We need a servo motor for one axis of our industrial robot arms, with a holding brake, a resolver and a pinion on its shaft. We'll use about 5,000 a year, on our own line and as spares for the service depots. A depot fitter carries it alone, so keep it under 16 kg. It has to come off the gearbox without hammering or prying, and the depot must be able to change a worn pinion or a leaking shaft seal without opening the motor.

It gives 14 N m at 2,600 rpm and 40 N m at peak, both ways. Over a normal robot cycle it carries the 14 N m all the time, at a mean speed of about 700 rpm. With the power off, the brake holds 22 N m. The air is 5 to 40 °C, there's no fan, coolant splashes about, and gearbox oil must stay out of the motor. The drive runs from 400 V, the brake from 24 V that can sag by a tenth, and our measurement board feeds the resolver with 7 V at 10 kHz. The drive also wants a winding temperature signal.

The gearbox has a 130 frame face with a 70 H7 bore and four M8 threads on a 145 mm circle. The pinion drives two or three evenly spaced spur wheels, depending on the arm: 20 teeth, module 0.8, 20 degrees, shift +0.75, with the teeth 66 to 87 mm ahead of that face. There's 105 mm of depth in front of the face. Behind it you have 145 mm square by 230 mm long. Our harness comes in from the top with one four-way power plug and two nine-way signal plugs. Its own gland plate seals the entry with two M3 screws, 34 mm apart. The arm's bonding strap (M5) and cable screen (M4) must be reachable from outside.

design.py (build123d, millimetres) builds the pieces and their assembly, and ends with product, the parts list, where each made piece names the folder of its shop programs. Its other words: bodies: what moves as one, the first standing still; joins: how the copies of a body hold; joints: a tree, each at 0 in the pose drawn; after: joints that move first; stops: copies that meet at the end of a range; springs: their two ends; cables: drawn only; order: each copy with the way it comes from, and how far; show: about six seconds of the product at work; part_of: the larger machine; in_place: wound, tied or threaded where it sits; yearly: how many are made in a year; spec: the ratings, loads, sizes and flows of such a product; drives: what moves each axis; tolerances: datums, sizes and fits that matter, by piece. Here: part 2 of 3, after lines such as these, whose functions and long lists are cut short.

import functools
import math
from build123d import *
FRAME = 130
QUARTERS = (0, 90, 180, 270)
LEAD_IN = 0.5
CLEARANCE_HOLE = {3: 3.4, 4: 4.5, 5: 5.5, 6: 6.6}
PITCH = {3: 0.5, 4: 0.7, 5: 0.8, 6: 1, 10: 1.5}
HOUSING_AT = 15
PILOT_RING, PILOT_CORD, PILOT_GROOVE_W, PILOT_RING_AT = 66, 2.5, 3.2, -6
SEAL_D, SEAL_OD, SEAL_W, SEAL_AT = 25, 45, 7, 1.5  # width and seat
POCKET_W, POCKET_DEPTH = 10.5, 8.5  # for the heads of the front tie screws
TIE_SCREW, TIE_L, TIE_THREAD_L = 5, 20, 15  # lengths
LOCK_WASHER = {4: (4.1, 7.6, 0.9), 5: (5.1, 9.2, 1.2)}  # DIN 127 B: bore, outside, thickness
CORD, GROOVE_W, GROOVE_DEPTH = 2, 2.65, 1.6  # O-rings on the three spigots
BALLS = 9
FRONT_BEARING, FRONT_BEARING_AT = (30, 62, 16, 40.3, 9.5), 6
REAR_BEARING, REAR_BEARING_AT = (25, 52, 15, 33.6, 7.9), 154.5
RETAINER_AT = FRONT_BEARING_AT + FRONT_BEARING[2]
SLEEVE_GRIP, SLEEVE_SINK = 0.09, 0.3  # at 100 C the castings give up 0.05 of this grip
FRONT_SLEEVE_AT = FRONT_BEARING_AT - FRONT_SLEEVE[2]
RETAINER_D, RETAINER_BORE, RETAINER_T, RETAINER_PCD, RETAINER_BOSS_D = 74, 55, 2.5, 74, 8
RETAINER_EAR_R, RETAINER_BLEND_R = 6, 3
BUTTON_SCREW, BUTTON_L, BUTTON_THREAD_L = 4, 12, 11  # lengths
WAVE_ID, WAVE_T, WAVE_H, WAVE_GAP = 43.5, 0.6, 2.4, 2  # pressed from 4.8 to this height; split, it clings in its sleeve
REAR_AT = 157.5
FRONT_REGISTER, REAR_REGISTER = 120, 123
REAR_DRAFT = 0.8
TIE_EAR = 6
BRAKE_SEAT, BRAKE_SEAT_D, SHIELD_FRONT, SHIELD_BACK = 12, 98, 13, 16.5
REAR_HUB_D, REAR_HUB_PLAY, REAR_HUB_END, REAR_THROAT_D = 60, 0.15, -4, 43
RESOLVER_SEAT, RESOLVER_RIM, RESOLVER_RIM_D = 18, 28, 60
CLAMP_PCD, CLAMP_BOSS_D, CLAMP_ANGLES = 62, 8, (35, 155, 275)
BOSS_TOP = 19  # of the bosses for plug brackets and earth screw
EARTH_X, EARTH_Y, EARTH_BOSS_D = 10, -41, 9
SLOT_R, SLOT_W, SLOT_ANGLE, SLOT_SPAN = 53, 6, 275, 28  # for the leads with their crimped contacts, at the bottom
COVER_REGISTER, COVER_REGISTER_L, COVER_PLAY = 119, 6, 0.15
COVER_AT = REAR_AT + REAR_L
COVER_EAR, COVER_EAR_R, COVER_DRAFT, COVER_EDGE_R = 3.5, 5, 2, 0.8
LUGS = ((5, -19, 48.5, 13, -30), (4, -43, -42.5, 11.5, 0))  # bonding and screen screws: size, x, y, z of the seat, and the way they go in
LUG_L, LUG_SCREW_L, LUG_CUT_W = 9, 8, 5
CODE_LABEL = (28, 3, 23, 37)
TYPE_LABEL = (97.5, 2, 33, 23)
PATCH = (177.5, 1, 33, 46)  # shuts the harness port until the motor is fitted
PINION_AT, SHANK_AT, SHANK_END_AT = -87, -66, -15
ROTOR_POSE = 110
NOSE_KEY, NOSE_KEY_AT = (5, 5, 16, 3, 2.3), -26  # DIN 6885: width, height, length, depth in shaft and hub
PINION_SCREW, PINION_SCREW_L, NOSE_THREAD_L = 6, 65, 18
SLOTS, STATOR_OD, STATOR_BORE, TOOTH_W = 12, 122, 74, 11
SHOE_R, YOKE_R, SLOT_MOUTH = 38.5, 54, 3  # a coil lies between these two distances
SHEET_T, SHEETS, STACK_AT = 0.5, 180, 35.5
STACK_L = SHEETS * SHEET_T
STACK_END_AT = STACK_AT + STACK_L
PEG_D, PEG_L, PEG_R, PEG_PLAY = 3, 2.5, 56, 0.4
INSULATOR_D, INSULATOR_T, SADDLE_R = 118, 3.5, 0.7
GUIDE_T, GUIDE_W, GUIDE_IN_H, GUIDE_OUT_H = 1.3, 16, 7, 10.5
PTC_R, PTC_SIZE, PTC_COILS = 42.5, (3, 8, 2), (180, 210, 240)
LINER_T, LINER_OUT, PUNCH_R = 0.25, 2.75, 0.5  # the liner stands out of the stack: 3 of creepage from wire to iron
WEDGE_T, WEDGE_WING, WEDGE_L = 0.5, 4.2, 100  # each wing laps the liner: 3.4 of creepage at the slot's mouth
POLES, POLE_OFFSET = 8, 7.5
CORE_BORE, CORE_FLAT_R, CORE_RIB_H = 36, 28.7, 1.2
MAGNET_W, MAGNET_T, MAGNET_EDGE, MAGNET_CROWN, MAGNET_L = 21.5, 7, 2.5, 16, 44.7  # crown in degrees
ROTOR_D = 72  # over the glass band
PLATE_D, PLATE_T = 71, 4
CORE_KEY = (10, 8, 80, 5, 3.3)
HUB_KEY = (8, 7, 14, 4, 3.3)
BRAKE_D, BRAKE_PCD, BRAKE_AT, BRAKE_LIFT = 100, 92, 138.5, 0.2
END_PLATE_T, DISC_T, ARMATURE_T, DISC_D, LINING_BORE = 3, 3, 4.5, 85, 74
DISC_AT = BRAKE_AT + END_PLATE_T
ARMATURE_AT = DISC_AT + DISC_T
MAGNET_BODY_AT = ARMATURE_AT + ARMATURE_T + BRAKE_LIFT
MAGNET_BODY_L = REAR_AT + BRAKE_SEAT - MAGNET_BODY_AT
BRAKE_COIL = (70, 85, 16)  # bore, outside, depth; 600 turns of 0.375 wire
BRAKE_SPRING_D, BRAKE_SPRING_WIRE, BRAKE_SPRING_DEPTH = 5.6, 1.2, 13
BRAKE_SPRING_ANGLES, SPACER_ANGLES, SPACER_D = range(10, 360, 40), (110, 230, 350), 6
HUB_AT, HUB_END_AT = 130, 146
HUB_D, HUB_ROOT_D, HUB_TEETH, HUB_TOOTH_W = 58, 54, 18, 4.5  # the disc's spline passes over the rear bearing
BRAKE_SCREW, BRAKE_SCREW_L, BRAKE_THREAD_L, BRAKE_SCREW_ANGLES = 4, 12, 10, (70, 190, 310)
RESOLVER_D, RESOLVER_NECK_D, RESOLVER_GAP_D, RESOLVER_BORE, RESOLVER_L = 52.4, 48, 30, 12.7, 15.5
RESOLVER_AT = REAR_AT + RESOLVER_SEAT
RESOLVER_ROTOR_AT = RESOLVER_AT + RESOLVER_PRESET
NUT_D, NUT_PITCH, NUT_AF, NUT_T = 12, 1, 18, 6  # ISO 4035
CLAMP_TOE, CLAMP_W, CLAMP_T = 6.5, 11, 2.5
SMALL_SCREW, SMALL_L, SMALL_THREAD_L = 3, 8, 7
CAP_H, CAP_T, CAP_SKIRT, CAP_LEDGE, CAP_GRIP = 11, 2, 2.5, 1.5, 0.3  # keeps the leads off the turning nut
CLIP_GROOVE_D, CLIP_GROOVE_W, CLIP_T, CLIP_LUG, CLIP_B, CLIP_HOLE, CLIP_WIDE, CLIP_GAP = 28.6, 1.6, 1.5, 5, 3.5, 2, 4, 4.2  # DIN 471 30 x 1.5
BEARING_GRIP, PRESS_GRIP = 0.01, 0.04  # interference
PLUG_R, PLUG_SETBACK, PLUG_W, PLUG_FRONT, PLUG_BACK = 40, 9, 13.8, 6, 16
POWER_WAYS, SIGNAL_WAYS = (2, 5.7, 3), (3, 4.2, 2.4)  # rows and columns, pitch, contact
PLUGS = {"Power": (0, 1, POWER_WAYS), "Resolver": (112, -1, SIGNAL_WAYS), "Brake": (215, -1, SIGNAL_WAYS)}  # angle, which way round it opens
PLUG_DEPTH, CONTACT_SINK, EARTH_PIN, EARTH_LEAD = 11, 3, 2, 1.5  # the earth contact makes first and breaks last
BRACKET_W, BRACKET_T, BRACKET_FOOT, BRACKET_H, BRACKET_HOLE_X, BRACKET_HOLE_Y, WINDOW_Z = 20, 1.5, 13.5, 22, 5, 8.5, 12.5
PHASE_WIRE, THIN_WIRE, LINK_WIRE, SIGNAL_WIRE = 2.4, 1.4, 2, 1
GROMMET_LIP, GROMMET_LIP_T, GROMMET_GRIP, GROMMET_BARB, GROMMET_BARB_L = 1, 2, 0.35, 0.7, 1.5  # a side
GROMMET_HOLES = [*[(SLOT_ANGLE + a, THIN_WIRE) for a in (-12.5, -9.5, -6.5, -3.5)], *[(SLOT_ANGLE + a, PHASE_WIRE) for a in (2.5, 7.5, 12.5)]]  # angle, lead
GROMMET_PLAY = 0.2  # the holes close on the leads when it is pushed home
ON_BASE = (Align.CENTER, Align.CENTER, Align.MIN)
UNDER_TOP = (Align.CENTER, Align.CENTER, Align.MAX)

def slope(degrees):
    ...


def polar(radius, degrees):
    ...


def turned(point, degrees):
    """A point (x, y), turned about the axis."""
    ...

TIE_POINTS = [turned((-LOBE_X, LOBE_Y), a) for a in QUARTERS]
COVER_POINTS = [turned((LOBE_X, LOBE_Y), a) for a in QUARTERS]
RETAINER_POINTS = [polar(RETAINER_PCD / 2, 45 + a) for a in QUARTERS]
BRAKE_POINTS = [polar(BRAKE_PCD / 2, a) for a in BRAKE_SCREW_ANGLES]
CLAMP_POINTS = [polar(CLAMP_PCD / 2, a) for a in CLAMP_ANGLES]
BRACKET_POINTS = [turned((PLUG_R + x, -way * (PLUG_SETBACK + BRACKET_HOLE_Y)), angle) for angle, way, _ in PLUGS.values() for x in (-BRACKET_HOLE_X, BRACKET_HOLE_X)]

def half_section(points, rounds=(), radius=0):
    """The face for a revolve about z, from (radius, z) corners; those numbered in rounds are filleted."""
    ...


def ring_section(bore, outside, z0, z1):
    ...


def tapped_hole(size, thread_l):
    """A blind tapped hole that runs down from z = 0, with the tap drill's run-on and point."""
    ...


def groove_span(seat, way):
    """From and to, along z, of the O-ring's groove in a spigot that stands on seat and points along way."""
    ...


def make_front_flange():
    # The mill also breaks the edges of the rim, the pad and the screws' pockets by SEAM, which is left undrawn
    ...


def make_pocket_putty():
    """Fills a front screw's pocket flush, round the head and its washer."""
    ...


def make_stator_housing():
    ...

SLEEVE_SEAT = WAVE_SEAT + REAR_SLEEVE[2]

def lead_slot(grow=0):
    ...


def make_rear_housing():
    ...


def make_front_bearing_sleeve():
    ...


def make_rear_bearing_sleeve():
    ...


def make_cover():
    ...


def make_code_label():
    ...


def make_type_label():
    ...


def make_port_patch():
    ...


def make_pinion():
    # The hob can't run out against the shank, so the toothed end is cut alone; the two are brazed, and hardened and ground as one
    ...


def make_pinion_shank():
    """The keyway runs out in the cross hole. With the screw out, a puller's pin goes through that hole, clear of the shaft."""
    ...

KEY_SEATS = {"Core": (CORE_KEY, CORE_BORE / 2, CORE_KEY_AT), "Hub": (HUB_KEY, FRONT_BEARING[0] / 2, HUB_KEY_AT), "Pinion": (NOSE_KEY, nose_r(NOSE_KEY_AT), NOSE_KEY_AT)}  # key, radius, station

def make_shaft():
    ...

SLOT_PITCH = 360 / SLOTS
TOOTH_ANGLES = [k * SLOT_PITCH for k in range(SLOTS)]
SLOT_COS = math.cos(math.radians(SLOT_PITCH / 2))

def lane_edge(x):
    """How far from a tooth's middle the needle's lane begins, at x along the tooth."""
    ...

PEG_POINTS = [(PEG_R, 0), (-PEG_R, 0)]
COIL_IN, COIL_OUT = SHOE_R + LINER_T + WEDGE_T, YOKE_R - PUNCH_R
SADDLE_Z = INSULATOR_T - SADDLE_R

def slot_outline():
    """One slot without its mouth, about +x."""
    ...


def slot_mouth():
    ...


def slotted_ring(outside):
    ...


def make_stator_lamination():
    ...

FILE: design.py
def make_end_insulator():
    """Lies on the stack's end, round the liners' ends. Each tooth has a rounded saddle between two guides for its coil; the outer guides overhang the slots and stop the liners."""
    with BuildPart() as insulator:
        extrude(slotted_ring(INSULATOR_D), INSULATOR_T)
        for a in TOOTH_ANGLES:
            with BuildSketch(Plane(Rot(Z=a) * Plane.YZ.offset(SHOE_R + PUNCH_R).location)):
                with Locations((0, INSULATOR_T)):
                    Rectangle(TOOTH_W, 2 * SADDLE_R)
                    RectangleRounded(TOOTH_W, 4 * INSULATOR_T, SADDLE_R, align=(Align.CENTER, Align.MAX), mode=Mode.SUBTRACT)
            extrude(amount=COIL_OUT - SHOE_R - PUNCH_R, mode=Mode.SUBTRACT)
        for x, foot, height in ((SHOE_R - GUIDE_T / 2, INSULATOR_T, GUIDE_IN_H), (COIL_OUT + GUIDE_T / 2, SADDLE_Z, GUIDE_OUT_H)):
            with BuildSketch(Plane.XY.offset(foot)):
                with PolarLocations(x, SLOTS):
                    Rectangle(GUIDE_T, GUIDE_W)
            extrude(amount=height - foot, taper=1)
        with Locations(*PEG_POINTS):
            Cone((PEG_D - PEG_PLAY) / 2 - 0.1, (PEG_D - PEG_PLAY) / 2, PEG_L, align=UNDER_TOP)
    return insulator.part


def make_slot_liner():
    with BuildPart() as liner:
        with BuildSketch():
            add(slot_outline())
            offset(amount=-LINER_T, mode=Mode.SUBTRACT)
            add(slot_mouth(), mode=Mode.SUBTRACT)
        extrude(amount=STACK_L / 2 + LINER_OUT, both=True)
    return liner.part


def make_slot_wedge():
    """A tee, pushed in after winding: its wings shut the slot's mouth, and its stem parts the two phases."""
    tip = COIL_IN * slope(SLOT_PITCH / 2) - WEDGE_WING
    wing = [turned((x, tip), -SLOT_PITCH / 2) for x in (COIL_IN - WEDGE_T, COIL_IN)]
    half = [*wing, ((COIL_IN - WEDGE_T / 2 * math.sin(math.radians(SLOT_PITCH / 2))) / SLOT_COS, -WEDGE_T / 2), (COIL_OUT + 1, -WEDGE_T / 2)]
    with BuildPart() as wedge:
        with BuildSketch():
            Polygon(((COIL_IN - WEDGE_T) / SLOT_COS, 0), *half, *[(x, -y) for x, y in half[::-1]], align=None)
        extrude(amount=WEDGE_L / 2, both=True)
    return wedge.part


def coil_build(x):
    """The winding's thickness at x along the tooth: it fills its half of the slot, up to the needle's lane."""
    return lane_edge(x) - TOOTH_W / 2 - LINER_T


def make_coil():
    # Its 73 mm2 have room for 76 wires of 0.97 over the enamel; 64 are laid, which fills 38 % of the slot with copper
    # 32 turns of two 0.9 wires round the tooth at +x, as one solid
    width, length = TOOTH_W + 2 * LINER_T, STACK_L + 2 * INSULATOR_T
    with BuildPart() as coil:
        for x in (COIL_IN, COIL_OUT):
            with BuildSketch(Plane.YZ.offset(x)):
                RectangleRounded(width + 2 * coil_build(x), length + 2 * coil_build(x), coil_build(x) + SADDLE_R)
        loft(ruled=True)
        with BuildSketch(Plane.YZ.offset(COIL_IN)):
            RectangleRounded(width, length, SADDLE_R)
        extrude(amount=COIL_OUT - COIL_IN, mode=Mode.SUBTRACT)
    return coil.part


def make_thermistor():
    with BuildPart() as pill:
        Box(*PTC_SIZE, align=ON_BASE)
        fillet(pill.edges().filter_by(Axis.Y), 0.6)
    return pill.part


# Rotor

POLE_ANGLES = [k * 360 / POLES for k in range(POLES)]
RIB_Y = MAGNET_W / 2 + 0.1
CORE_CORNERS = [turned(p, a + POLE_OFFSET / 2) for a in POLE_ANGLES for p in ((CORE_FLAT_R + CORE_RIB_H, -RIB_Y), (CORE_FLAT_R, -RIB_Y), (CORE_FLAT_R, RIB_Y), (CORE_FLAT_R + CORE_RIB_H, RIB_Y))]
CORE_PLAY, HUB_PLAY, CORE_CORNER_R = 0.06, 0.02, 0.3  # the core's play is filled with adhesive


def keyed_bore(bore, key, play):
    width, *_, hub_depth = key
    with BuildSketch() as hole:
        Circle((bore + play) / 2)
        RectangleRounded((bore + play) / 2 + hub_depth, width + play, CORE_CORNER_R, align=(Align.MIN, Align.CENTER))
    return hole.sketch


def make_rotor_lamination():
    """The keyway stands half the rows' offset beside a pole: turned over, the sheet serves the second row."""
    with BuildPart() as sheet:
        with BuildSketch() as outline:
            Polygon(*CORE_CORNERS, align=None)
            fillet(outline.vertices(), CORE_CORNER_R)
            add(keyed_bore(CORE_BORE, CORE_KEY, CORE_PLAY), mode=Mode.SUBTRACT)
        extrude(amount=SHEET_T)
    return sheet.part


def make_magnet():
    """A loaf on the flat at +x; its crown is concentric with the shaft."""
    top, half = CORE_FLAT_R + MAGNET_T, MAGNET_W / 2
    with BuildPart() as magnet:
        with BuildSketch():
            with BuildLine():
                crown = CenterArc((0, 0), top, -MAGNET_CROWN / 2, MAGNET_CROWN)
                TangentArc(crown @ 1, (CORE_FLAT_R + MAGNET_EDGE, half), tangent=crown % 1)
                TangentArc(crown @ 0, (CORE_FLAT_R + MAGNET_EDGE, -half), tangent=-(crown % 0))
                Polyline((CORE_FLAT_R + MAGNET_EDGE, half), (CORE_FLAT_R + 0.3, half), (CORE_FLAT_R, half - 0.3), (CORE_FLAT_R, 0.3 - half), (CORE_FLAT_R + 0.3, -half), (CORE_FLAT_R + MAGNET_EDGE, -half))
            make_face()
        extrude(amount=MAGNET_L, dir=(0, 0, 1))
    return magnet.part


def make_magnet_band():
    return make_ring(2 * (CORE_FLAT_R + MAGNET_T), ROTOR_D, STACK_L)


PLATE_BORE = CORE_BORE - PRESS_GRIP


def make_balancing_plate():
    with BuildPart() as plate:
        revolve(ring_section(PLATE_BORE, PLATE_D, 0, PLATE_T), Axis.Z)
        chamfer(plate.edges().filter_by(GeomType.CIRCLE).group_by(SortBy.RADIUS)[0], LEAD_IN)
    return plate.part


def make_bearing_retainer():
    with BuildPart() as retainer:
        with BuildSketch() as outline:
            Circle(RETAINER_D / 2)
            with Locations(*RETAINER_POINTS):
                Circle(RETAINER_EAR_R)
            fillet([v for v in outline.vertices() if abs(math.hypot(v.X, v.Y) - RETAINER_D / 2) < 1e-3 and abs(v.Y) > 1], RETAINER_BLEND_R)
            Circle(RETAINER_BORE / 2, mode=Mode.SUBTRACT)
            with Locations(*RETAINER_POINTS):
                Circle(CLEARANCE_HOLE[BUTTON_SCREW] / 2, mode=Mode.SUBTRACT)
        extrude(amount=RETAINER_T)
    return retainer.part


# Brake: nine springs of 105 N, in the middle of the magnet's outer pole, press the armature on the disc

SPRING_POINTS = [polar((BRAKE_COIL[1] + BRAKE_D) / 4, a) for a in BRAKE_SPRING_ANGLES]
SPACER_POINTS = [polar(BRAKE_PCD / 2, a) for a in SPACER_ANGLES]
SPRING_L = BRAKE_SPRING_DEPTH + BRAKE_LIFT
SPACER_STUD_D, SPACER_STUD_L, BRAKE_LEAD_ANGLE, BRAKE_LEAD_Z = 4, 8, SLOT_ANGLE - 5, 7


def make_brake_body():
    with BuildPart() as body:
        revolve(ring_section(REAR_HUB_D, BRAKE_D, 0, MAGNET_BODY_L), Axis.Z)
        chamfer(body.edges().group_by(Axis.Z)[-1], LEAD_IN)
        revolve(ring_section(*BRAKE_COIL[:2], 0, BRAKE_COIL[2]), Axis.Z, mode=Mode.SUBTRACT)
        with Locations(*SPRING_POINTS):
            Cylinder(BRAKE_SPRING_D / 2 + 0.15, BRAKE_SPRING_DEPTH, align=ON_BASE, mode=Mode.SUBTRACT)
        with Locations(*SPACER_POINTS):
            Cylinder(SPACER_STUD_D / 2, SPACER_STUD_L, align=ON_BASE, mode=Mode.SUBTRACT)
        with Locations(*[(x, y, MAGNET_BODY_L) for x, y in BRAKE_POINTS]):
            add(tapped_hole(BRAKE_SCREW, BRAKE_THREAD_L), mode=Mode.SUBTRACT)
        with Locations(Rot(Z=BRAKE_LEAD_ANGLE) * Pos(BRAKE_COIL[1] / 2 - 1, 0, BRAKE_LEAD_Z - 2)):  # the leads' way out
            Box(BRAKE_D / 4, 6, MAGNET_BODY_L, align=(Align.MIN, Align.CENTER, Align.MIN), mode=Mode.SUBTRACT)
    return body.part


def make_brake_coil():
    return make_ring(*BRAKE_COIL[:2], BRAKE_COIL[2] - 0.5)


def make_brake_armature():
    with BuildPart() as armature:
        revolve(ring_section(REAR_HUB_D, BRAKE_D, 0, ARMATURE_T), Axis.Z)
        with Locations(*SPACER_POINTS):
            Cylinder(SPACER_D / 2 + 0.05, ARMATURE_T, align=ON_BASE, mode=Mode.SUBTRACT)
    return armature.part


def make_brake_end_plate():
    with BuildPart() as plate:
        revolve(ring_section(REAR_HUB_D, BRAKE_D, 0, END_PLATE_T), Axis.Z)
        with Locations(*SPACER_POINTS):
            Cylinder(SPACER_STUD_D / 2, END_PLATE_T, align=ON_BASE, mode=Mode.SUBTRACT)
            Cone(SPACER_STUD_D / 2 + 1.5, SPACER_STUD_D / 2, 1.5, align=ON_BASE, mode=Mode.SUBTRACT)
    return plate.part


def make_brake_spacer():
    """The sleeve that guides the armature, with the countersunk screw through it."""
    stud, top = SPACER_STUD_D / 2, MAGNET_BODY_AT - BRAKE_AT
    with BuildPart() as spacer:
        revolve(half_section([(0, 0), (stud + 1.5, 0), (stud, 1.5), (stud, END_PLATE_T), (SPACER_D / 2, END_PLATE_T), (SPACER_D / 2, top), (stud, top), (stud, top + SPACER_STUD_L - 1), (0, top + SPACER_STUD_L - 1)]), Axis.Z)
    return spacer.part


def make_brake_spring():
    return make_ring(BRAKE_SPRING_D - 2 * BRAKE_SPRING_WIRE, BRAKE_SPRING_D, SPRING_L)


def hub_spline(play):
    with BuildSketch() as spline:
        Circle((HUB_ROOT_D + play) / 2)
        with PolarLocations(HUB_ROOT_D / 2, HUB_TEETH):
            Rectangle(2 * (HUB_D - HUB_ROOT_D), HUB_TOOTH_W + play)
        Circle((HUB_D + play) / 2, mode=Mode.INTERSECT)
    return spline.sketch


def make_brake_hub():
    length = HUB_END_AT - HUB_AT
    with BuildPart() as hub:
        extrude(hub_spline(0), length)
        revolve(half_section([(HUB_ROOT_D / 2 - 1, length), (HUB_D / 2 + 1, length - 1.5), (HUB_D / 2 + 1, length)]), Axis.Z, mode=Mode.SUBTRACT)  # finds the disc
        extrude(keyed_bore(FRONT_BEARING[0], HUB_KEY, HUB_PLAY), length, mode=Mode.SUBTRACT)
    return hub.part


def make_brake_disc():
    with BuildPart() as disc:
        lining, rim = LINING_BORE / 2, DISC_D / 2
        revolve(half_section([(0, 0.5), (lining, 0.5), (lining, 0), (rim, 0), (rim, DISC_T), (lining, DISC_T), (lining, DISC_T - 0.5), (0, DISC_T - 0.5)]), Axis.Z)
        extrude(hub_spline(0.1), DISC_T, mode=Mode.SUBTRACT)
    return disc.part


# Resolver

RESOLVER_SHOULDER = RESOLVER_RIM - RESOLVER_SEAT
RESOLVER_WINDING = (RESOLVER_GAP_D + 4, RESOLVER_NECK_D - 4, 4)  # bore, outside, depth


def make_resolver_stator():
    bore, case, neck = RESOLVER_GAP_D / 2 + 0.3, RESOLVER_D / 2 - 0.01, RESOLVER_NECK_D / 2
    with BuildPart() as stator:
        revolve(half_section([(bore, 0), (case - LEAD_IN, 0), (case, LEAD_IN), (case, RESOLVER_SHOULDER), (neck, RESOLVER_SHOULDER), (neck, RESOLVER_L), (bore, RESOLVER_L)]), Axis.Z)
        revolve(ring_section(*RESOLVER_WINDING[:2], RESOLVER_L - RESOLVER_WINDING[2], RESOLVER_L), Axis.Z, mode=Mode.SUBTRACT)
    return stator.part


def make_resolver_winding():
    return make_ring(*RESOLVER_WINDING)


def make_resolver_rotor():
    with BuildPart() as rotor:
        revolve(ring_section(RESOLVER_BORE, RESOLVER_GAP_D, 0, RESOLVER_L), Axis.Z)
        chamfer(rotor.edges().filter_by(GeomType.CIRCLE).group_by(SortBy.RADIUS)[0], LEAD_IN)
        revolve(ring_section(RESOLVER_GAP_D - 6, RESOLVER_GAP_D, 5, 7.5), Axis.Z, mode=Mode.SUBTRACT)  # between the rotary transformer and the poles
    return rotor.part


def make_resolver_clamp():
    """A strap: its toe, at -x, bears on the resolver's shoulder, its heel on the boss."""
    with BuildPart() as clamp:
        with BuildSketch():
            with Locations((-CLAMP_TOE, 0)):
                RectangleRounded(CLAMP_TOE + CLAMP_W / 2, CLAMP_W, CLAMP_T, align=(Align.MIN, Align.CENTER))
            Circle(CLEARANCE_HOLE[SMALL_SCREW] / 2, mode=Mode.SUBTRACT)
        extrude(amount=CLAMP_T)
    return clamp.part


def make_resolver_cap():
    """Its ledge lies on the resolver's back at z = 0, and its skirt grips the neck; the cover stands too close for it to come off."""
    neck, inside = RESOLVER_NECK_D / 2, RESOLVER_NECK_D / 2 - CAP_LEDGE
    outside = [(neck + CAP_T, -CAP_SKIRT), (inside + CAP_T, CAP_H), (0, CAP_H)]
    hollow = [(0, CAP_H - CAP_T), (inside - 0.5, CAP_H - CAP_T), (inside, 0), (neck - CAP_GRIP, 0), (neck - CAP_GRIP, LEAD_IN - CAP_SKIRT), (neck - CAP_GRIP + LEAD_IN, -CAP_SKIRT)]
    with BuildPart() as cap:
        revolve(half_section(outside + hollow, [1, 4], CAP_T), Axis.Z)
    return cap.part


# Connection room

WINDOW_W = PLUG_W + 0.2


def pin_points(ways):
    """Column by column, each from the shield toward the cover."""
    count, pitch, _ = ways
    places = [(k - (count - 1) / 2) * pitch for k in range(count)]
    return [(x, y) for x in places for y in places]


def make_plug_bracket():
    """The foot runs along +y; the upright, with the receptacle's window, stands at y = 0."""
    with BuildPart() as bracket:
        with BuildSketch(Plane.YZ) as angle:
            Polygon((0, 0), (BRACKET_FOOT, 0), (BRACKET_FOOT, BRACKET_T), (BRACKET_T, BRACKET_T), (BRACKET_T, BRACKET_H), (0, BRACKET_H), align=None)
            fillet(angle.vertices().sort_by_distance((0, 0, 0))[1], BRACKET_T)
            fillet(angle.vertices().sort_by_distance((0, 0, 0))[0], 2 * BRACKET_T)
        extrude(amount=BRACKET_W / 2, both=True)
        with BuildSketch(Plane.XZ):
            with Locations((0, WINDOW_Z)):
                RectangleRounded(WINDOW_W, WINDOW_W, BRACKET_T / 2)
        extrude(amount=-BRACKET_T, mode=Mode.SUBTRACT)
        with Locations((-BRACKET_HOLE_X, BRACKET_HOLE_Y), (BRACKET_HOLE_X, BRACKET_HOLE_Y)):
            Cylinder(CLEARANCE_HOLE[SMALL_SCREW] / 2, BRACKET_T, align=ON_BASE, mode=Mode.SUBTRACT)
    return bracket.part


def make_receptacle(ways, key):
    """z is the way it mates. A collar and two barbs hold it in the window. Each contact has a chamber of its own; the round one, numbered key, takes only its own plug."""
    _, pitch, contact = ways
    pins, chamber, half = pin_points(ways), pitch - 0.8, PLUG_W / 2
    with BuildPart() as receptacle:
        with BuildSketch(Plane.XY.offset(-PLUG_BACK)):
            RectangleRounded(PLUG_W, PLUG_W, 0.6)
        extrude(amount=PLUG_BACK + PLUG_FRONT)
        Box(PLUG_W + 2, PLUG_W + 2, 1.5, align=UNDER_TOP)
        with BuildSketch(Plane.YZ):
            Polygon((half - 0.5, BRACKET_T + 0.1), (half + 0.5, BRACKET_T + 0.1), (half, BRACKET_T + 3), (half - 0.5, BRACKET_T + 3), align=None)
            mirror(about=Plane.YZ)
        extrude(amount=2, both=True)
        with BuildSketch(Plane.XY.offset(PLUG_FRONT)):
            with Locations(*pins[:key], *pins[key + 1:]):
                Rectangle(chamber, chamber)
            with Locations(pins[key]):
                Circle(chamber / 2)
        extrude(amount=-PLUG_DEPTH, mode=Mode.SUBTRACT)
        with Locations(*pins):
            Cylinder(contact / 2, PLUG_BACK, align=UNDER_TOP, mode=Mode.SUBTRACT)
    return receptacle.part


def make_contacts(ways, used, earth=None):
    pins, contact = pin_points(ways), ways[2]
    with BuildPart() as contacts:
        for k in used:
            with Locations((*pins[k], CONTACT_SINK - PLUG_BACK)):
                Cylinder(contact / 2, PLUG_BACK + PLUG_FRONT - PLUG_DEPTH - CONTACT_SINK, align=ON_BASE)
                Cylinder(contact / 3, PLUG_BACK + PLUG_FRONT - 2 * CONTACT_SINK + EARTH_LEAD * (k == earth), align=ON_BASE)
    return contacts.part


def make_lead_grommet():
    """Its lip lies on the shield's back at z = 0; its barb springs out in front of the shield."""
    with BuildPart() as grommet:
        extrude(lead_slot(GROMMET_LIP), GROMMET_LIP_T)
        extrude(lead_slot(GROMMET_GRIP), SHIELD_FRONT - SHIELD_BACK)
        extrude(Plane.XY.offset(SHIELD_FRONT - SHIELD_BACK) * lead_slot(GROMMET_BARB), -GROMMET_BARB_L, taper=30)
        for angle, wire in GROMMET_HOLES:
            with Locations(polar(SLOT_R, angle)):
                Hole((wire + GROMMET_PLAY) / 2)
    return grommet.part


# Standard parts

SOCKET_HEAD = {3: (5.5, 2.5), 4: (7, 3), 5: (8.5, 4), 6: (10, 5)}  # ISO 4762: head, key
BUTTON_HEAD = {3: (5.7, 1.65, 2), 4: (7.6, 2.2, 2.5)}  # ISO 7380: head, height, key


def make_socket_screw(size, length):
    head, key = SOCKET_HEAD[size]
    tip, edge = 0.12 * size, 0.08 * size
    with BuildPart() as screw:
        revolve(half_section([(0, -length), (size / 2 - tip, -length), (size / 2, tip - length), (size / 2, 0), (head / 2, 0), (head / 2, size - edge), (head / 2 - edge, size), (0, size)]), Axis.Z)
        with BuildSketch(Plane.XY.offset(size)):
            RegularPolygon(key / 2, 6, major_radius=False)
        extrude(amount=-0.55 * size, mode=Mode.SUBTRACT)
    return screw.part


def make_button_screw(size, length):
    head, height, key = BUTTON_HEAD[size]
    tip = 0.12 * size
    with BuildPart() as screw:
        with BuildSketch(Plane.XZ):
            with BuildLine():
                Polyline((0.62 * key, height), (0, height), (0, -length), (size / 2 - tip, -length), (size / 2, tip - length), (size / 2, 0), (head / 2, 0), (head / 2, 0.15 * height))
                RadiusArc((0.62 * key, height), (head / 2, 0.15 * height), 0.6 * head)
            make_face()
        revolve(axis=Axis.Z)
        with BuildSketch(Plane.XY.offset(height)):
            RegularPolygon(key / 2, 6, major_radius=False)
        extrude(amount=-0.6 * height, mode=Mode.SUBTRACT)
    return screw.part


def make_ring(bore, outside, height):
    with BuildPart() as ring:
        revolve(ring_section(bore, outside, 0, height), Axis.Z)
    return ring.part


def make_lock_washer(size):
    bore, outside, thickness = LOCK_WASHER[size]
    with BuildPart() as washer:
        revolve(ring_section(bore, outside, 0, thickness), Axis.Z)
        Box(outside, 0.5, 2 * thickness, align=(Align.MIN, Align.CENTER, Align.CENTER), mode=Mode.SUBTRACT)
    return washer.part


def make_o_ring(bore, cord):
    with BuildPart() as ring:
        Torus((bore + cord) / 2, cord / 2)
    return ring.part


def make_shaft_seal():
    """Type A; the open side, with the spring, faces the oil at +z."""
    r, room, w = SEAL_D / 2, (SEAL_OD - SEAL_D) / 2, SEAL_W
    case = [(0.93, 0), (1, 0.1), (1, 0.9), (0.93, 1), (0.8, 1), (0.76, 0.95), (0.76, 0.28)]
    lip = [(0.3, 0.28), (0.25, 0.42), (0.3, 0.56), (0.3, 0.76), (0.36, 0.8), (0.36, 0.88), (0.3, 0.95), (0.23, 0.95), (0, 0.72), (0.205, 0.28), (0.22, 0)]
    with BuildPart() as seal:
        revolve(half_section([(r + a * room, b * w) for a, b in case] + [(r + a * w, b * w) for a, b in lip]), Axis.Z)
        with Locations((0, 0, 0.66 * w)):
            Torus(r + 0.34 * w, 0.07 * w)
    return seal.part


def make_inner_ring(bearing):
    # Balls and cage, which go round at 0.4 of its speed, are one solid with it
    bore, outside, width, shoulder, ball = bearing
    pitch_d = (bore + outside) / 2
    with BuildPart() as ring:
        revolve(ring_section(bore, shoulder, 0, width), Axis.Z)
        chamfer(ring.edges().filter_by(GeomType.CIRCLE).group_by(SortBy.RADIUS)[0], LEAD_IN)
        revolve(ring_section(pitch_d - 3, pitch_d + 3, width / 2 - 0.8, width / 2 + 0.8), Axis.Z)
        with Locations((0, 0, width / 2)), PolarLocations(pitch_d / 2, BALLS, 20):
            Sphere(ball / 2)
    return ring.part


def make_outer_ring(bearing):
    """With the two seals, whose faces stand back."""
    bore, outside, width, shoulder, ball = bearing
    inside = bore + outside - shoulder
    with BuildPart() as ring:
        revolve(ring_section(inside, outside, 0, width), Axis.Z)
        chamfer(ring.edges().filter_by(GeomType.CIRCLE).group_by(SortBy.RADIUS)[-1], LEAD_IN)
        for z in (0.3, width - 1.3):
            revolve(ring_section(shoulder + 0.1, inside, z, z + 1), Axis.Z)
        with Locations((0, 0, width / 2)):
            Torus((bore + outside) / 4, ball / 2 + 0.03, mode=Mode.SUBTRACT)
    return ring.part


def wave_edge(radius):
    rise = (WAVE_H - WAVE_T) / 2
    return Edge.make_spline([(*polar(radius, a), rise + rise * math.cos(math.radians(3 * a))) for a in range(0, 360, 10)], periodic=True)


def make_wave_washer():
    with BuildPart() as washer:
        extrude(Face.make_surface_from_curves(wave_edge(WAVE_ID / 2), wave_edge(REAR_BEARING[1] / 2)), amount=WAVE_T, dir=(0, 0, 1))
        with Locations(Rot(Z=30)):
            Box(REAR_BEARING[1], WAVE_GAP, 4 * WAVE_H, align=(Align.MIN, Align.CENTER, Align.CENTER), mode=Mode.SUBTRACT)
    return washer.part


def make_circlip():
    inner, across = CLIP_GROOVE_D / 2, (CLIP_GAP + CLIP_WIDE) / 2
    down = math.sqrt((inner + CLIP_LUG - CLIP_HOLE) ** 2 - across**2)
    with BuildPart() as ring:
        with BuildSketch() as flat:
            with Locations((0, 0.2 * CLIP_B)):
                Circle(inner + 0.8 * CLIP_B)
            with Locations((-across, -0.6 * inner), (across, -0.6 * inner)):
                Rectangle(CLIP_WIDE, inner + CLIP_LUG, align=(Align.CENTER, Align.MAX))
            Circle(inner + CLIP_LUG, mode=Mode.INTERSECT)
            Circle(inner, mode=Mode.SUBTRACT)
            Rectangle(CLIP_GAP, inner + 2 * CLIP_LUG, align=(Align.CENTER, Align.MAX), mode=Mode.SUBTRACT)
            fillet(flat.vertices(), 0.15 * CLIP_B)
            with Locations((-across, -down), (across, -down)):
                Circle(CLIP_HOLE / 2, mode=Mode.SUBTRACT)
        extrude(amount=CLIP_T)
    return ring.part


def make_key(sizes):
    width, height, length, *_ = sizes
    with BuildPart() as key:
        with BuildSketch():
            SlotOverall(length, width)
        extrude(amount=height)
        chamfer(key.edges().group_by(Axis.Z)[0] + key.edges().group_by(Axis.Z)[-1], 0.4)
    return key.part


def make_resolver_nut():
    with BuildPart() as nut:
        with BuildSketch():
            RegularPolygon(NUT_AF / 2, 6, major_radius=False)
        extrude(amount=NUT_T)
        revolve(half_section([(NUT_D / 2, 0), (NUT_AF / 2 - 0.1, 0), (NUT_AF / 2 + 2, 1.2), (NUT_AF / 2 + 2, NUT_T - 1.2), (NUT_AF / 2 - 0.1, NUT_T), (NUT_D / 2, NUT_T)]), Axis.Z, mode=Mode.INTERSECT)
    return nut.part


EYE_HOLE, EYE_D, EYE_T, EYE_NECK, BARREL_D, BARREL_L = 4.3, 8, 0.8, 7, 3.9, 5  # DIN 46234 4-2.5


def make_earth_terminal():
    with BuildPart() as terminal:
        with BuildSketch():
            Circle(EYE_D / 2)
            Rectangle(EYE_NECK + 0.6, 0.85 * BARREL_D, align=(Align.MIN, Align.CENTER))
            Circle(EYE_HOLE / 2, mode=Mode.SUBTRACT)
        extrude(amount=EYE_T)
        with BuildSketch(Plane.YZ.offset(EYE_NECK)):
            with Locations((0, BARREL_D / 2)):
                Circle(BARREL_D / 2)
                Circle(BARREL_D / 2 - EYE_T, mode=Mode.SUBTRACT)
        extrude(amount=BARREL_L)
    return terminal.part


# Places: the shaft's axis is the product's x, half a frame above the floor

MOTOR = Location(Plane(origin=(0, 0, FRAME / 2), x_dir=(0, 1, 0), z_dir=(1, 0, 0)))
FRONT, BACK, UP = [-1, 0, 0], [1, 0, 0], [0, 0, 1]


def at(station, x=0, y=0, turn=0, flip=False):
    return MOTOR * Rot(Z=turn) * Pos(x, y, station) * Rot(X=180 * flip)


def on_rotor(station, turn=0, flip=False):
    return at(station, turn=ROTOR_POSE + turn, flip=flip)


def in_keyway(use):
    key, seat_r, station = KEY_SEATS[use]
    return on_rotor(station) * Pos(seat_r - key[3], 0) * Rot(Y=90)


def on_bosses(kind):
    """A bracket's foot lies behind its receptacle."""
    angle, way, _ = PLUGS[kind]
    return at(REAR_AT + BOSS_TOP, PLUG_R, -way * PLUG_SETBACK, turn=angle) * Rot(Z=90 + 90 * way)


def in_bracket(kind):
    return on_bosses(kind) * Pos(0, BRACKET_T, WINDOW_Z) * Rot(X=90)


def on_lug(size, x, y, z, way):
    return at(COVER_AT + z, x, y) * Rot(Z=way) * Rot(Y=-90)


def on_coil(angle):
    return at(STACK_END_AT + INSULATOR_T + coil_build(PTC_R), PTC_R, turn=angle) * Rot(Y=-SLOT_PITCH / 2)


STACK_MIDDLE_AT = STACK_AT + STACK_L / 2
TIE_WASHER_T, EARTH_WASHER_T = LOCK_WASHER[TIE_SCREW][2], LOCK_WASHER[BUTTON_SCREW][2]
EARTH_AT = REAR_AT + BOSS_TOP
RESOLVER_PINS, PTC_PINS, BRAKE_PINS = (1, 2, 4, 5, 7, 8), (6, 8), (0, 2)
SPIGOT_RING_OFFSET = sum(groove_span(0, 1)) / 2
RING_BORES = [register - 2 * CORD for register in (FRONT_REGISTER, REAR_REGISTER, COVER_REGISTER)]
PATCH_PLACE = Pos(REAR_AT + TIE_EAR, PATCH[1], FRAME) * Rot(Y=REAR_DRAFT) * Pos(PATCH[0] - REAR_AT - TIE_EAR, 0)

if __name__ == "__main__":
    stator_sheet, rotor_sheet, magnet, plate = make_stator_lamination(), make_rotor_lamination(), make_magnet(), make_balancing_plate()
    insulator, liner, coil, thermistor = make_end_insulator(), make_slot_liner(), make_coil(), make_thermistor()
    tie_screw, tie_washer, putty = make_socket_screw(TIE_SCREW, TIE_L), make_lock_washer(TIE_SCREW), make_pocket_putty()
    button_screw, small_screw, brake_screw = make_button_screw(BUTTON_SCREW, BUTTON_L), make_button_screw(SMALL_SCREW, SMALL_L), make_socket_screw(BRAKE_SCREW, BRAKE_SCREW_L)
    circlip, spacer, spring, clamp, bracket = make_circlip(), make_brake_spacer(), make_brake_spring(), make_resolver_clamp(), make_plug_bracket()
    short_screw, short_washer, wedge = make_socket_screw(BUTTON_SCREW, LUG_SCREW_L), make_lock_washer(BUTTON_SCREW), make_slot_wedge()
    assembly = Compound(children=[
        at(0) * make_front_flange(),  # Front flange-1
        at(HOUSING_AT) * make_stator_housing(),  # Stator housing-1
        at(REAR_AT) * make_rear_housing(),  # Rear housing-1
        at(COVER_AT) * make_cover(),  # Cover-1
        *[at(POCKET_DEPTH - TIE_WASHER_T, *p, flip=True) * tie_screw for p in TIE_POINTS],  # Tie screw

        *[at(REAR_AT + TIE_EAR + TIE_WASHER_T, *p) * tie_screw for p in TIE_POINTS],  # Tie screw
        *[at(z, *p) * tie_washer for z in (POCKET_DEPTH - TIE_WASHER_T, REAR_AT + TIE_EAR) for p in TIE_POINTS],  # Tie screw lock washer
        *[at(0, turn=a) * putty for a in QUARTERS],  # Pocket putty
        *[at(COVER_AT + COVER_EAR, *p) * button_screw for p in COVER_POINTS],  # Cover screw, thread lock
        on_lug(*LUGS[0]) * tie_washer,  # Bonding lock washer-1
        on_lug(*LUGS[0]) * Pos(Z=TIE_WASHER_T) * make_socket_screw(LUGS[0][0], LUG_SCREW_L),  # Bonding screw-1
        on_lug(*LUGS[1]) * short_washer,  # Screen lock washer-1
        on_lug(*LUGS[1]) * Pos(Z=EARTH_WASHER_T) * short_screw,  # Screen screw-1
        at(PILOT_RING_AT) * make_o_ring(PILOT_RING, PILOT_CORD),  # Pilot O-ring-1
        at(HOUSING_AT + SPIGOT_RING_OFFSET) * make_o_ring(RING_BORES[0], CORD),  # Flange O-ring-1
        at(REAR_AT - SPIGOT_RING_OFFSET) * make_o_ring(RING_BORES[1], CORD),  # Rear housing O-ring-1
        at(COVER_AT - SPIGOT_RING_OFFSET) * make_o_ring(RING_BORES[2], CORD),  # Cover O-ring-1
        at(SEAL_AT, flip=True) * make_shaft_seal(),  # Shaft seal-1
        Pos(*CODE_LABEL[:2], FRAME) * make_code_label(),  # Code label-1
        Pos(*TYPE_LABEL[:2], FRAME) * make_type_label(),  # Type label-1
        PATCH_PLACE * make_port_patch(),  # Port patch-1
        at(FRONT_SLEEVE_AT) * make_front_bearing_sleeve(),  # Front bearing sleeve-1
        at(REAR_AT + SLEEVE_SEAT, flip=True) * make_rear_bearing_sleeve(),  # Rear bearing sleeve-1
        at(FRONT_BEARING_AT) * make_outer_ring(FRONT_BEARING),  # Front bearing outer ring-1
        at(FRONT_BEARING_AT) * make_inner_ring(FRONT_BEARING),  # Front bearing inner ring-1
        at(RETAINER_AT) * make_bearing_retainer(),  # Bearing retainer-1
        *[at(RETAINER_AT + RETAINER_T, *p) * button_screw for p in RETAINER_POINTS],  # Retainer screw, thread lock
        at(REAR_BEARING_AT) * make_outer_ring(REAR_BEARING),  # Rear bearing outer ring-1
        at(REAR_BEARING_AT) * make_inner_ring(REAR_BEARING),  # Rear bearing inner ring-1
        at(REAR_BEARING_AT + REAR_BEARING[2]) * make_wave_washer(),  # Wave washer-1
        *[at(STACK_AT + k * SHEET_T) * stator_sheet for k in range(SHEETS)],  # Stator lamination
        at(STACK_AT, flip=True) * insulator,  # End insulator-1
        at(STACK_END_AT) * insulator,  # End insulator-2
        *[at(STACK_MIDDLE_AT, turn=a + SLOT_PITCH / 2) * liner for a in TOOTH_ANGLES],  # Slot liner
        *[at(STACK_MIDDLE_AT, turn=a) * coil for a in TOOTH_ANGLES],  # Stator coil
        *[at(STACK_MIDDLE_AT, turn=a + SLOT_PITCH / 2) * wedge for a in TOOTH_ANGLES],  # Slot wedge
        *[on_coil(a) * thermistor for a in PTC_COILS],  # Thermistor
        on_rotor(0) * make_shaft(),  # Shaft-1
        in_keyway("Core") * make_key(CORE_KEY),  # Core key-1
        *[on_rotor(STACK_AT + k * SHEET_T) * rotor_sheet for k in range(SHEETS // 2)],  # Rotor lamination
        *[on_rotor(STACK_MIDDLE_AT + (k + 1) * SHEET_T, flip=True) * rotor_sheet for k in range(SHEETS // 2)],  # Rotor lamination
        *[on_rotor(z, a + side * POLE_OFFSET / 2) * magnet for z, side in ((STACK_AT, 1), (STACK_END_AT - MAGNET_L, -1)) for a in POLE_ANGLES],  # Rotor magnet
        on_rotor(STACK_AT) * make_magnet_band(),  # Magnet band-1
        *[on_rotor(z) * plate for z in (STACK_AT - PLATE_T, STACK_END_AT)],  # Balancing plate
        *[on_rotor(z) * circlip for z in (FRONT_BEARING_AT - CLIP_T, HUB_END_AT)],  # Circlip
        in_keyway("Pinion") * make_key(NOSE_KEY),  # Pinion key-1
        on_rotor(SHANK_AT) * make_pinion_shank(),  # Pinion shank-1
        on_rotor(PINION_AT) * make_pinion(),  # Pinion-1
        on_rotor(PINION_AT, flip=True) * make_socket_screw(PINION_SCREW, PINION_SCREW_L),  # Pinion screw, thread lock-1
        in_keyway("Hub") * make_key(HUB_KEY),  # Hub key-1
        on_rotor(HUB_AT) * make_brake_hub(),  # Brake hub-1
        on_rotor(DISC_AT) * make_brake_disc(),  # Brake disc-1
        at(BRAKE_AT) * make_brake_end_plate(),  # Brake end plate-1
        at(ARMATURE_AT) * make_brake_armature(),  # Brake armature-1
        at(MAGNET_BODY_AT) * make_brake_body(),  # Brake body-1
        at(MAGNET_BODY_AT + 0.5) * make_brake_coil(),  # Brake coil-1
        *[at(BRAKE_AT, *p) * spacer for p in SPACER_POINTS],  # Brake spacer
        *[at(ARMATURE_AT + ARMATURE_T, *p) * spring for p in SPRING_POINTS],  # Brake spring
        *[at(REAR_AT + SHIELD_BACK, *p) * brake_screw for p in BRAKE_POINTS],  # Brake screw, thread lock
        at(RESOLVER_AT) * make_resolver_stator(),  # Resolver stator-1
        at(RESOLVER_AT + RESOLVER_L - RESOLVER_WINDING[2]) * make_resolver_winding(),  # Resolver winding-1
        on_rotor(RESOLVER_ROTOR_AT) * make_resolver_rotor(),  # Resolver rotor-1
        on_rotor(RESOLVER_ROTOR_AT + RESOLVER_L) * make_resolver_nut(),  # Resolver nut, thread lock-1
        *[at(REAR_AT + RESOLVER_RIM, CLAMP_PCD / 2, turn=a) * clamp for a in CLAMP_ANGLES],  # Resolver clamp
        *[at(REAR_AT + RESOLVER_RIM + CLAMP_T, *p) * small_screw for p in CLAMP_POINTS],  # Clamp screw, thread lock
        at(RESOLVER_AT + RESOLVER_L) * make_resolver_cap(),  # Resolver cap-1
        at(REAR_AT + SHIELD_BACK) * make_lead_grommet(),  # Lead grommet-1
        *[on_bosses(kind) * bracket for kind in PLUGS],  # Plug bracket
        *[at(REAR_AT + BOSS_TOP + BRACKET_T, *p) * small_screw for p in BRACKET_POINTS],  # Bracket screw, thread lock
        in_bracket("Power") * make_receptacle(POWER_WAYS, EARTH_PIN),  # Power receptacle-1
        in_bracket("Power") * make_contacts(POWER_WAYS, range(4), EARTH_PIN),  # Power contacts-1
        in_bracket("Resolver") * make_receptacle(SIGNAL_WAYS, 0),  # Resolver receptacle-1
        in_bracket("Resolver") * make_contacts(SIGNAL_WAYS, RESOLVER_PINS),  # Resolver contacts-1
        in_bracket("Brake") * make_receptacle(SIGNAL_WAYS, 1),  # Brake receptacle-1
        in_bracket("Brake") * make_contacts(SIGNAL_WAYS, PTC_PINS + BRAKE_PINS),  # Brake contacts-1
        at(EARTH_AT, EARTH_X, EARTH_Y) * make_earth_terminal(),  # Earth terminal-1
        at(EARTH_AT + EYE_T, EARTH_X, EARTH_Y) * short_washer,  # Earth lock washer-1
        at(EARTH_AT + EYE_T + EARTH_WASHER_T, EARTH_X, EARTH_Y) * short_screw,  # Earth screw-1
    ])


# Wiring


def spot(x, y, station):
    return [station, x, FRAME / 2 + y]


def stop(x, y, station, way):
    return ["frame", spot(x, y, station), [way[2], way[0], way[1]]]


def round_stop(radius, angle, station, out=0, around=0, along=0):
    return stop(*polar(radius, angle), station, (*turned((out, around), angle), along))


def wire(d, colour, *stops):
    return {"d": d, "finish": f"{colour} plastic", "through": list(stops)}


def coil_link(start, end, station):
    """Leaves a coil beside its outer guide, runs round behind the guides, and enters the next."""
    corner, lane = 10.5, INSULATOR_D / 2 - 1
    behind = [round_stop(lane, a, station, around=1) for a in (start + 20, *range(start + 30, end - 20, 15), end - 20)]
    return wire(LINK_WIRE, "brown", round_stop(COIL_OUT + 1, start + corner, station, out=0.8, around=1), *behind, round_stop(COIL_OUT + 1, end - corner, station, out=-0.8, around=1))


def into_receptacle(kind, pin):
    angle, way, ways = PLUGS[kind]
    ends = [in_bracket(kind) * Pos(*pin_points(ways)[pin], z) for z in (-PLUG_BACK - 1, CONTACT_SINK - PLUG_BACK)]
    return [["frame", list(end.position), [0, *polar(1, angle + 90 * way)]] for end in ends]


def through_grommet(hole):
    return [round_stop(SLOT_R, GROMMET_HOLES[hole][0], REAR_AT + z, along=1) for z in (BRAKE_SEAT - 1, SHIELD_BACK + GROMMET_LIP_T)]


def to_power(hole, pin, lane, rise):
    """Through the grommet, and round the room at that radius and height."""
    angle = GROMMET_HOLES[hole][0]
    return [*through_grommet(hole), round_stop((SLOT_R + lane) / 2, angle + 14, REAR_AT + rise, out=(lane - SLOT_R) / 20, around=1), *into_receptacle("Power", pin)]


def off_coils(angle, way):
    """From the last thermistor out between two coil ends, and up beside the brake."""
    lane = angle + way * SLOT_PITCH / 2
    return [round_stop(PTC_R, angle + way * PTC_SPAN, PTC_AT, around=way), round_stop(PTC_R + 6, lane, PTC_AT, out=1), round_stop(SLOT_R + 1.5, lane, PTC_AT + 6, along=1)]


COIL_END_AT = STACK_END_AT + INSULATOR_T + coil_build(COIL_OUT - 1)
PTC_AT = STACK_END_AT + INSULATOR_T + coil_build(PTC_R) + PTC_SIZE[2] / 2
PTC_SPAN = math.degrees(PTC_SIZE[1] / 2 / PTC_R)
LINK_AT = STACK_END_AT + INSULATOR_T + 1.2
PHASES = ((270, 4, 3, 47, 35, "black"), (300, 5, 1, 53, 34, "red"), (330, 6, 0, 53, 28.5, "blue"))  # first coil, grommet hole, pin, radius and height in the room, colour

# Rails, all from the robot's cabinet through the arm's harness:
#   U, V, W  inverter on a 600 V link, 9.6 A rated, 28 A peak: power receptacle, three 1.5 mm2 leads, four coils in series each, star point
#   PE       power receptacle, leading contact, green and yellow lead, earth screw in the rear housing
#   brake    24 V DC, 1.05 A, from the drive's brake output: brake receptacle, two leads, brake coil
#   PTC      the drive's temperature input, 5 V: brake receptacle, two leads, three thermistors in series, with reinforced insulation to the winding
#   resolver 7 V 10 kHz from the arm's measurement board, sine and cosine back: resolver receptacle, three pairs
# All leads, and the sleeves on the coils' links, are of FEP, class H.
# The phases and the brake are fused in the cabinet.
# The emergency stop, in the cabinet, takes away the phases and the brake's 24 V; the springs then hold the shaft.
CABLES = [
    *[wire(PHASE_WIRE, colour, round_stop(COIL_OUT - 1, first, COIL_END_AT, along=1), round_stop(SLOT_R + 1, (first + GROMMET_HOLES[hole][0]) / 2, (COIL_END_AT + REAR_AT + BRAKE_SEAT - 1) / 2, around=(GROMMET_HOLES[hole][0] - first) / 14, along=1), *to_power(hole, *way))
      for first, hole, *way, colour in PHASES],
    *[coil_link(first + 90 * k, first + 90 * (k + 1), LINK_AT + LINK_WIRE * n) for n, (first, *_) in enumerate(PHASES) for k in range(3)],
    *[wire(LINK_WIRE, "brown", *[round_stop(COIL_OUT - 2.5, a + SLOT_PITCH / 2 + side * 3, LINK_AT + 2, out=side * 0.05, around=1) for side in (-1, 1)]) for a in PTC_COILS[:2]],  # the star point, low between the coil ends
    *[wire(THIN_WIRE, "white", round_stop(PTC_R, a + PTC_SPAN, PTC_AT, around=1), round_stop(PTC_R, b - PTC_SPAN, PTC_AT, around=1)) for a, b in zip(PTC_COILS, PTC_COILS[1:])],
    wire(THIN_WIRE, "white", *off_coils(PTC_COILS[-1], 1), *through_grommet(1), *into_receptacle("Brake", PTC_PINS[1])),
    wire(THIN_WIRE, "white", *off_coils(PTC_COILS[0], -1), *[round_stop(SLOT_R + 1.5, a, PTC_AT + 12 + (a - 173) / 10, around=1, along=0.1) for a in (173, 200, 225, 250)], *through_grommet(0), *into_receptacle("Brake", PTC_PINS[0])),
    *[wire(THIN_WIRE, colour, *[round_stop(r, GROMMET_HOLES[hole][0], MAGNET_BODY_AT + BRAKE_LEAD_Z, out=1) for r in (BRAKE_COIL[1] / 2, BRAKE_D / 2 - 4)], *through_grommet(hole), *into_receptacle("Brake", pin))
      for hole, pin, colour in zip((2, 3), BRAKE_PINS, ("yellow", "grey"))],
    wire(PHASE_WIRE, "green", stop(EARTH_X + EYE_NECK + BARREL_L, EARTH_Y, EARTH_AT + BARREL_D / 2, (1, 0, 0)), *into_receptacle("Power", EARTH_PIN)),
    *[wire(SIGNAL_WIRE, colour, round_stop(RESOLVER_NECK_D / 2, 171 + 2.5 * k, REAR_AT + RESOLVER_RIM + 1.5, out=1), round_stop(39 + k // 2 * 2, 168 + k // 2, REAR_AT + 31 + k % 2 * 3, out=1, around=-0.8, along=0.1), *into_receptacle("Resolver", pin))
      for k, (pin, colour) in enumerate(zip(RESOLVER_PINS, ("red", "white", "yellow", "blue", "black", "orange")))],
]


# The product


def copies(name, count, first=1):
    return [f"{name}-{k}" for k in range(first, first + count)]


def put(names, way, travel):
    return {"put": [names] if isinstance(names, str) else names, "from": way, "travel": travel}


def radial(angle):
    return [0, *polar(1, angle)]


def tapped(size, start, end, male=False, pitch=None):
    return {"male": male, "d": size, "pitch": pitch or PITCH[size], "from": list(start), "to": list(end)}


def made(folder, material, finish, **more):
    return {"folder": folder, "material": material, "finish": finish, **more}


def bought(name, material, finish, grams, **more):
    return {"bought": name, "material": material, "finish": finish, "grams": grams, **more}


def round_seat(d, z, band, ra=None):
    close = band[-1] in "56"
    return {"at": [0, d / 2, z], "size": band, "position": 0.025 if close else 0.04, "ra": ra or (0.8 if close else 1.6)}


def held(face, register, seats, faces=()):
    """A piece's datums; its seats (diameter, z, band, and a roughness of their own), which run true to them; and the faces (radius, z, plus or minus) that set a length."""
    rounds = [round_seat(*seat) for seat in seats]
    return {"general": "ISO 2768-mK", "datums": [[0, *face], [0, register[0] / 2, register[1]]], "features": rounds + [{"at": [0, r, z], "place": band} for r, z, band in faces]}


def groove_seat(register, seat, way):
    return register - 2 * GROOVE_DEPTH, seat + way * SPIGOT_RING_OFFSET, "h9"


def sleeve_held(bearing, sleeve, length, band):
    outside, lip_r = sleeve[0] + SLEEVE_GRIP, (sleeve[1] + bearing[1]) / 4
    return held((lip_r, 0), (outside, length / 2), [(outside, length / 2, "js6"), (bearing[1], length / 2, band)], [(lip_r, sleeve[2], 0.02)])


PAINT = "#cfd0cb paint"
BRAKE = "spring-applied holding brake 22 N m at friction 0.3, 945 N springs, 24 V 25 W, class F, 100 x 31"
RESOLVER = "frameless resolver size 21, single speed, 7 V 10 kHz"
POWER_PLUG = "panel receptacle 4-way, 5.7 pitch, 600 V 30 A, to 125 C, earth first"
SIGNAL_PLUG = "panel receptacle 9-way, 4.2 pitch, key A, gold contacts, to 125 C"
BRAKE_PLUG = "panel receptacle 9-way, 4.2 pitch, key B, 250 V 9 A, to 125 C"
LOCK_WASHER_M4 = "spring lock washer M4, DIN 127 B, 4.1 x 7.6 x 0.9"
LOCK_WASHER_M5 = "spring lock washer M5, DIN 127 B, 5.1 x 9.2 x 1.2"
BEARING_6205 = "ball bearing 6205-2RS C3, 25 x 52 x 15, FKM seals, polyurea grease to 160 C"
BEARING_6206 = "ball bearing 6206-2RS C3, 30 x 62 x 16, FKM seals, polyurea grease to 160 C"
STATOR_SHEETS, ROTOR_SHEETS = copies("Stator lamination", SHEETS), copies("Rotor lamination", SHEETS)
MAGNETS, COILS, LINERS, WEDGES = copies("Rotor magnet", 2 * POLES), copies("Stator coil", SLOTS), copies("Slot liner", SLOTS), copies("Slot wedge", SLOTS)
BRAKE_SPRINGS = copies("Brake spring", len(SPRING_POINTS))
BRAKE_PARTS = ["Brake body-1", "Brake coil-1", "Brake armature-1", "Brake end plate-1", "Brake disc-1", *copies("Brake spacer", 3), *BRAKE_SPRINGS]

product = {
    "name": "Robot axis servo motor with brake, resolver and pinion",
    "yearly": 5000,
    "part_of": "industrial robot arm",
    "pieces": {
        # The motor is painted when it is shut, screw heads, putty and patch too; mounting face and pilot stay bare
        "Front flange": made("front_flange", "aluminium A380", PAINT),
        "Stator housing": made("stator_housing", "aluminium 6063-T6", PAINT),
        "Rear housing": made("rear_housing", "aluminium A380", PAINT),
        "Cover": made("cover", "aluminium A380", PAINT),
        "Shaft": made("shaft", "alloy steel 42CrMo4", "steel"),
        "Pinion": made("pinion", "case-hardening steel 16MnCr5", "#7d7466 steel"),
        "Pinion shank": made("pinion_shank", "case-hardening steel 16MnCr5", "bright steel"),
        "Front bearing sleeve": made("front_bearing_sleeve", "steel C45", "bright steel"),
        "Rear bearing sleeve": made("rear_bearing_sleeve", "steel C45", "bright steel"),
        "Stator lamination": made("stator_lamination", "electrical steel M400-50A", "steel"),
        "Rotor lamination": made("rotor_lamination", "electrical steel M400-50A", "steel"),
        "Balancing plate": made("balancing_plate", "stainless steel 304", "stainless steel"),
        "End insulator": made("end_insulator", "PPS-GF40", "#d9cfb4 plastic"),
        "Bearing retainer": made("bearing_retainer", "steel DC01", "zinc steel"),
        "Resolver clamp": made("resolver_clamp", "steel DC01", "zinc steel"),
        "Plug bracket": made("plug_bracket", "steel DC01", "zinc steel"),
        "Lead grommet": made("lead_grommet", "silicone", "black rubber"),
        "Resolver cap": made("resolver_cap", "silicone", "black rubber"),
        "Code label": made("code_label", "PET", "white plastic"),
        "Type label": made("type_label", "PET", "white plastic"),
        "Port patch": made("port_patch", "PET", "#cfd0cb plastic"),
        # Wire, paper, tape and resin are bought by the roll and tin; the maker winds, cuts and pours them
        "Stator coil": bought("enamelled copper wire 2 x 0.9, class H, 32 turns wound on the tooth and impregnated", "copper", "copper", 94),
        "Slot liner": bought("aramid paper slot liner 0.25, class H", "aramid paper", "#e8dcae plastic", 1.3),
        "Slot wedge": bought("aramid paper 0.25 x 100, class H, folded double to a tee", "aramid paper", "#e8dcae plastic", 1.1),
        "Magnet band": bought("glass banding tape 0.3, epoxy impregnated, wound and cured", "glass fibre", "#c9b877 plastic", 11),
        "Pocket putty": bought("epoxy filling resin", "resin", "#d8d6cc plastic", 0.5),
        "Thermistor": bought("PTC winding thermistor 155 C, DIN 44082", "ceramic in PTFE sleeve", "blue plastic", 0.3),
        "Rotor magnet": bought("sintered NdFeB N38UH segment magnet 21.5 x 7 x 44.7", "neodymium", "nickel", 44),
        "Brake body": bought(BRAKE, "mild steel S235", "zinc steel", 534, threads=[tapped(BRAKE_SCREW, (*p, MAGNET_BODY_L), (*p, MAGNET_BODY_L - BRAKE_THREAD_L)) for p in BRAKE_POINTS]),
        "Brake coil": bought(BRAKE, "copper, potted", "copper", 168),
        "Brake armature": bought(BRAKE, "mild steel S235", "nitrided grey steel", 174),
        "Brake end plate": bought(BRAKE, "mild steel S235", "nitrided grey steel", 117),
        "Brake disc": bought(BRAKE, "friction lining on a steel core", "black linings", 53),
        "Brake hub": bought("splined hub of the holding brake, bore 30, 58 x 16", "sintered steel", "blackened steel", 190),
        "Brake spacer": bought(BRAKE, "steel C45", "zinc steel", 3),
        "Brake spring": bought(BRAKE, "spring steel", "bright steel", 1.2),
        "Resolver stator": bought(RESOLVER, "laminated silicon steel", "steel", 120),
        "Resolver winding": bought(RESOLVER, "copper, potted", "copper", 18),
        "Resolver rotor": bought(RESOLVER, "laminated silicon steel", "steel", 62),
        "Front bearing outer ring": bought(BEARING_6206, "bearing steel 100Cr6", "bright steel", 105),
        "Front bearing inner ring": bought(BEARING_6206, "bearing steel 100Cr6", "bright steel", 95),
        "Rear bearing outer ring": bought(BEARING_6205, "bearing steel 100Cr6", "bright steel", 68),
        "Rear bearing inner ring": bought(BEARING_6205, "bearing steel 100Cr6", "bright steel", 62),
        "Wave washer": bought("wave spring washer for bearing 6205, gap type, 52 x 43.5 x 0.6, 100 N", "spring steel", "bright steel", 2.9, flexible=True),
        "Circlip": bought("shaft circlip DIN 471 30 x 1.5, groove 28.6 x 1.6", "spring steel", "blackened spring steel", 3.3, flexible=True),
        "Core key": bought("parallel key DIN6885 A 10 x 8 x 80, steel C45", "steel C45", "bright steel", 49),
        "Hub key": bought("parallel key DIN6885 A 8 x 7 x 14, steel C45", "steel C45", "bright steel", 5.4),
        "Pinion key": bought("parallel key DIN6885 A 5 x 5 x 16, steel C45", "steel C45", "bright steel", 2.9),
        "Shaft seal": bought("rotary shaft seal 25 x 45 x 7, type A, FKM", "rubber FKM", "#7a4a3c rubber", 16),
        "Pilot O-ring": {"bought": f"ORING {PILOT_RING}x{PILOT_CORD}", "material": "rubber FKM"},
        "Flange O-ring": {"bought": f"ORING {RING_BORES[0]}x{CORD}", "material": "rubber FKM"},
        "Rear housing O-ring": {"bought": f"ORING {RING_BORES[1]}x{CORD}", "material": "rubber FKM"},
        "Cover O-ring": {"bought": f"ORING {RING_BORES[2]}x{CORD}", "material": "rubber FKM"},
        "Power receptacle": bought(POWER_PLUG, "PBT-GF30 V0", "black plastic", 4.5),
        "Power contacts": bought(POWER_PLUG, "copper alloy, silver plated", "silver", 3),
        "Resolver receptacle": bought(SIGNAL_PLUG, "PBT-GF30 V0", "white plastic", 4.5),
        "Resolver contacts": bought(SIGNAL_PLUG, "brass, gold plated", "brass", 2.5),
        "Brake receptacle": bought(BRAKE_PLUG, "PBT-GF30 V0", "grey plastic", 4.5),
        "Brake contacts": bought(BRAKE_PLUG, "brass, gold plated", "brass", 1.7),
        "Earth terminal": bought("uninsulated crimp ring terminal DIN 46234 4-2.5, for 1.5 to 2.5 mm2", "copper, tinned", "tin", 0.7),
        "Tie screw": {"bought": f"ISO4762 M{TIE_SCREW}x{TIE_L}", "finish": PAINT},
        "Tie screw lock washer": bought(LOCK_WASHER_M5, "spring steel", PAINT, 0.4),
        "Cover screw, thread lock": {"bought": f"ISO7380 M{BUTTON_SCREW}x{BUTTON_L}", "finish": PAINT},
        "Retainer screw, thread lock": {"bought": f"ISO7380 M{BUTTON_SCREW}x{BUTTON_L}"},
        "Pinion screw, thread lock": {"bought": f"ISO4762 M{PINION_SCREW}x{PINION_SCREW_L}", "finish": "zinc steel"},
        "Brake screw, thread lock": {"bought": f"ISO4762 M{BRAKE_SCREW}x{BRAKE_SCREW_L}"},
        "Clamp screw, thread lock": {"bought": f"ISO7380 M{SMALL_SCREW}x{SMALL_L}"},
        "Bracket screw, thread lock": {"bought": f"ISO7380 M{SMALL_SCREW}x{SMALL_L}"},
        "Resolver nut, thread lock": {"bought": f"ISO4035 M{NUT_D}x{NUT_PITCH}"},
        "Bonding screw": {"bought": f"ISO4762 M{LUGS[0][0]}x{LUG_SCREW_L}", "finish": "zinc steel"},
        "Screen screw": {"bought": f"ISO4762 M{LUGS[1][0]}x{LUG_SCREW_L}", "finish": "zinc steel"},
        "Earth screw": {"bought": f"ISO4762 M{BUTTON_SCREW}x{LUG_SCREW_L}", "finish": "zinc steel"},
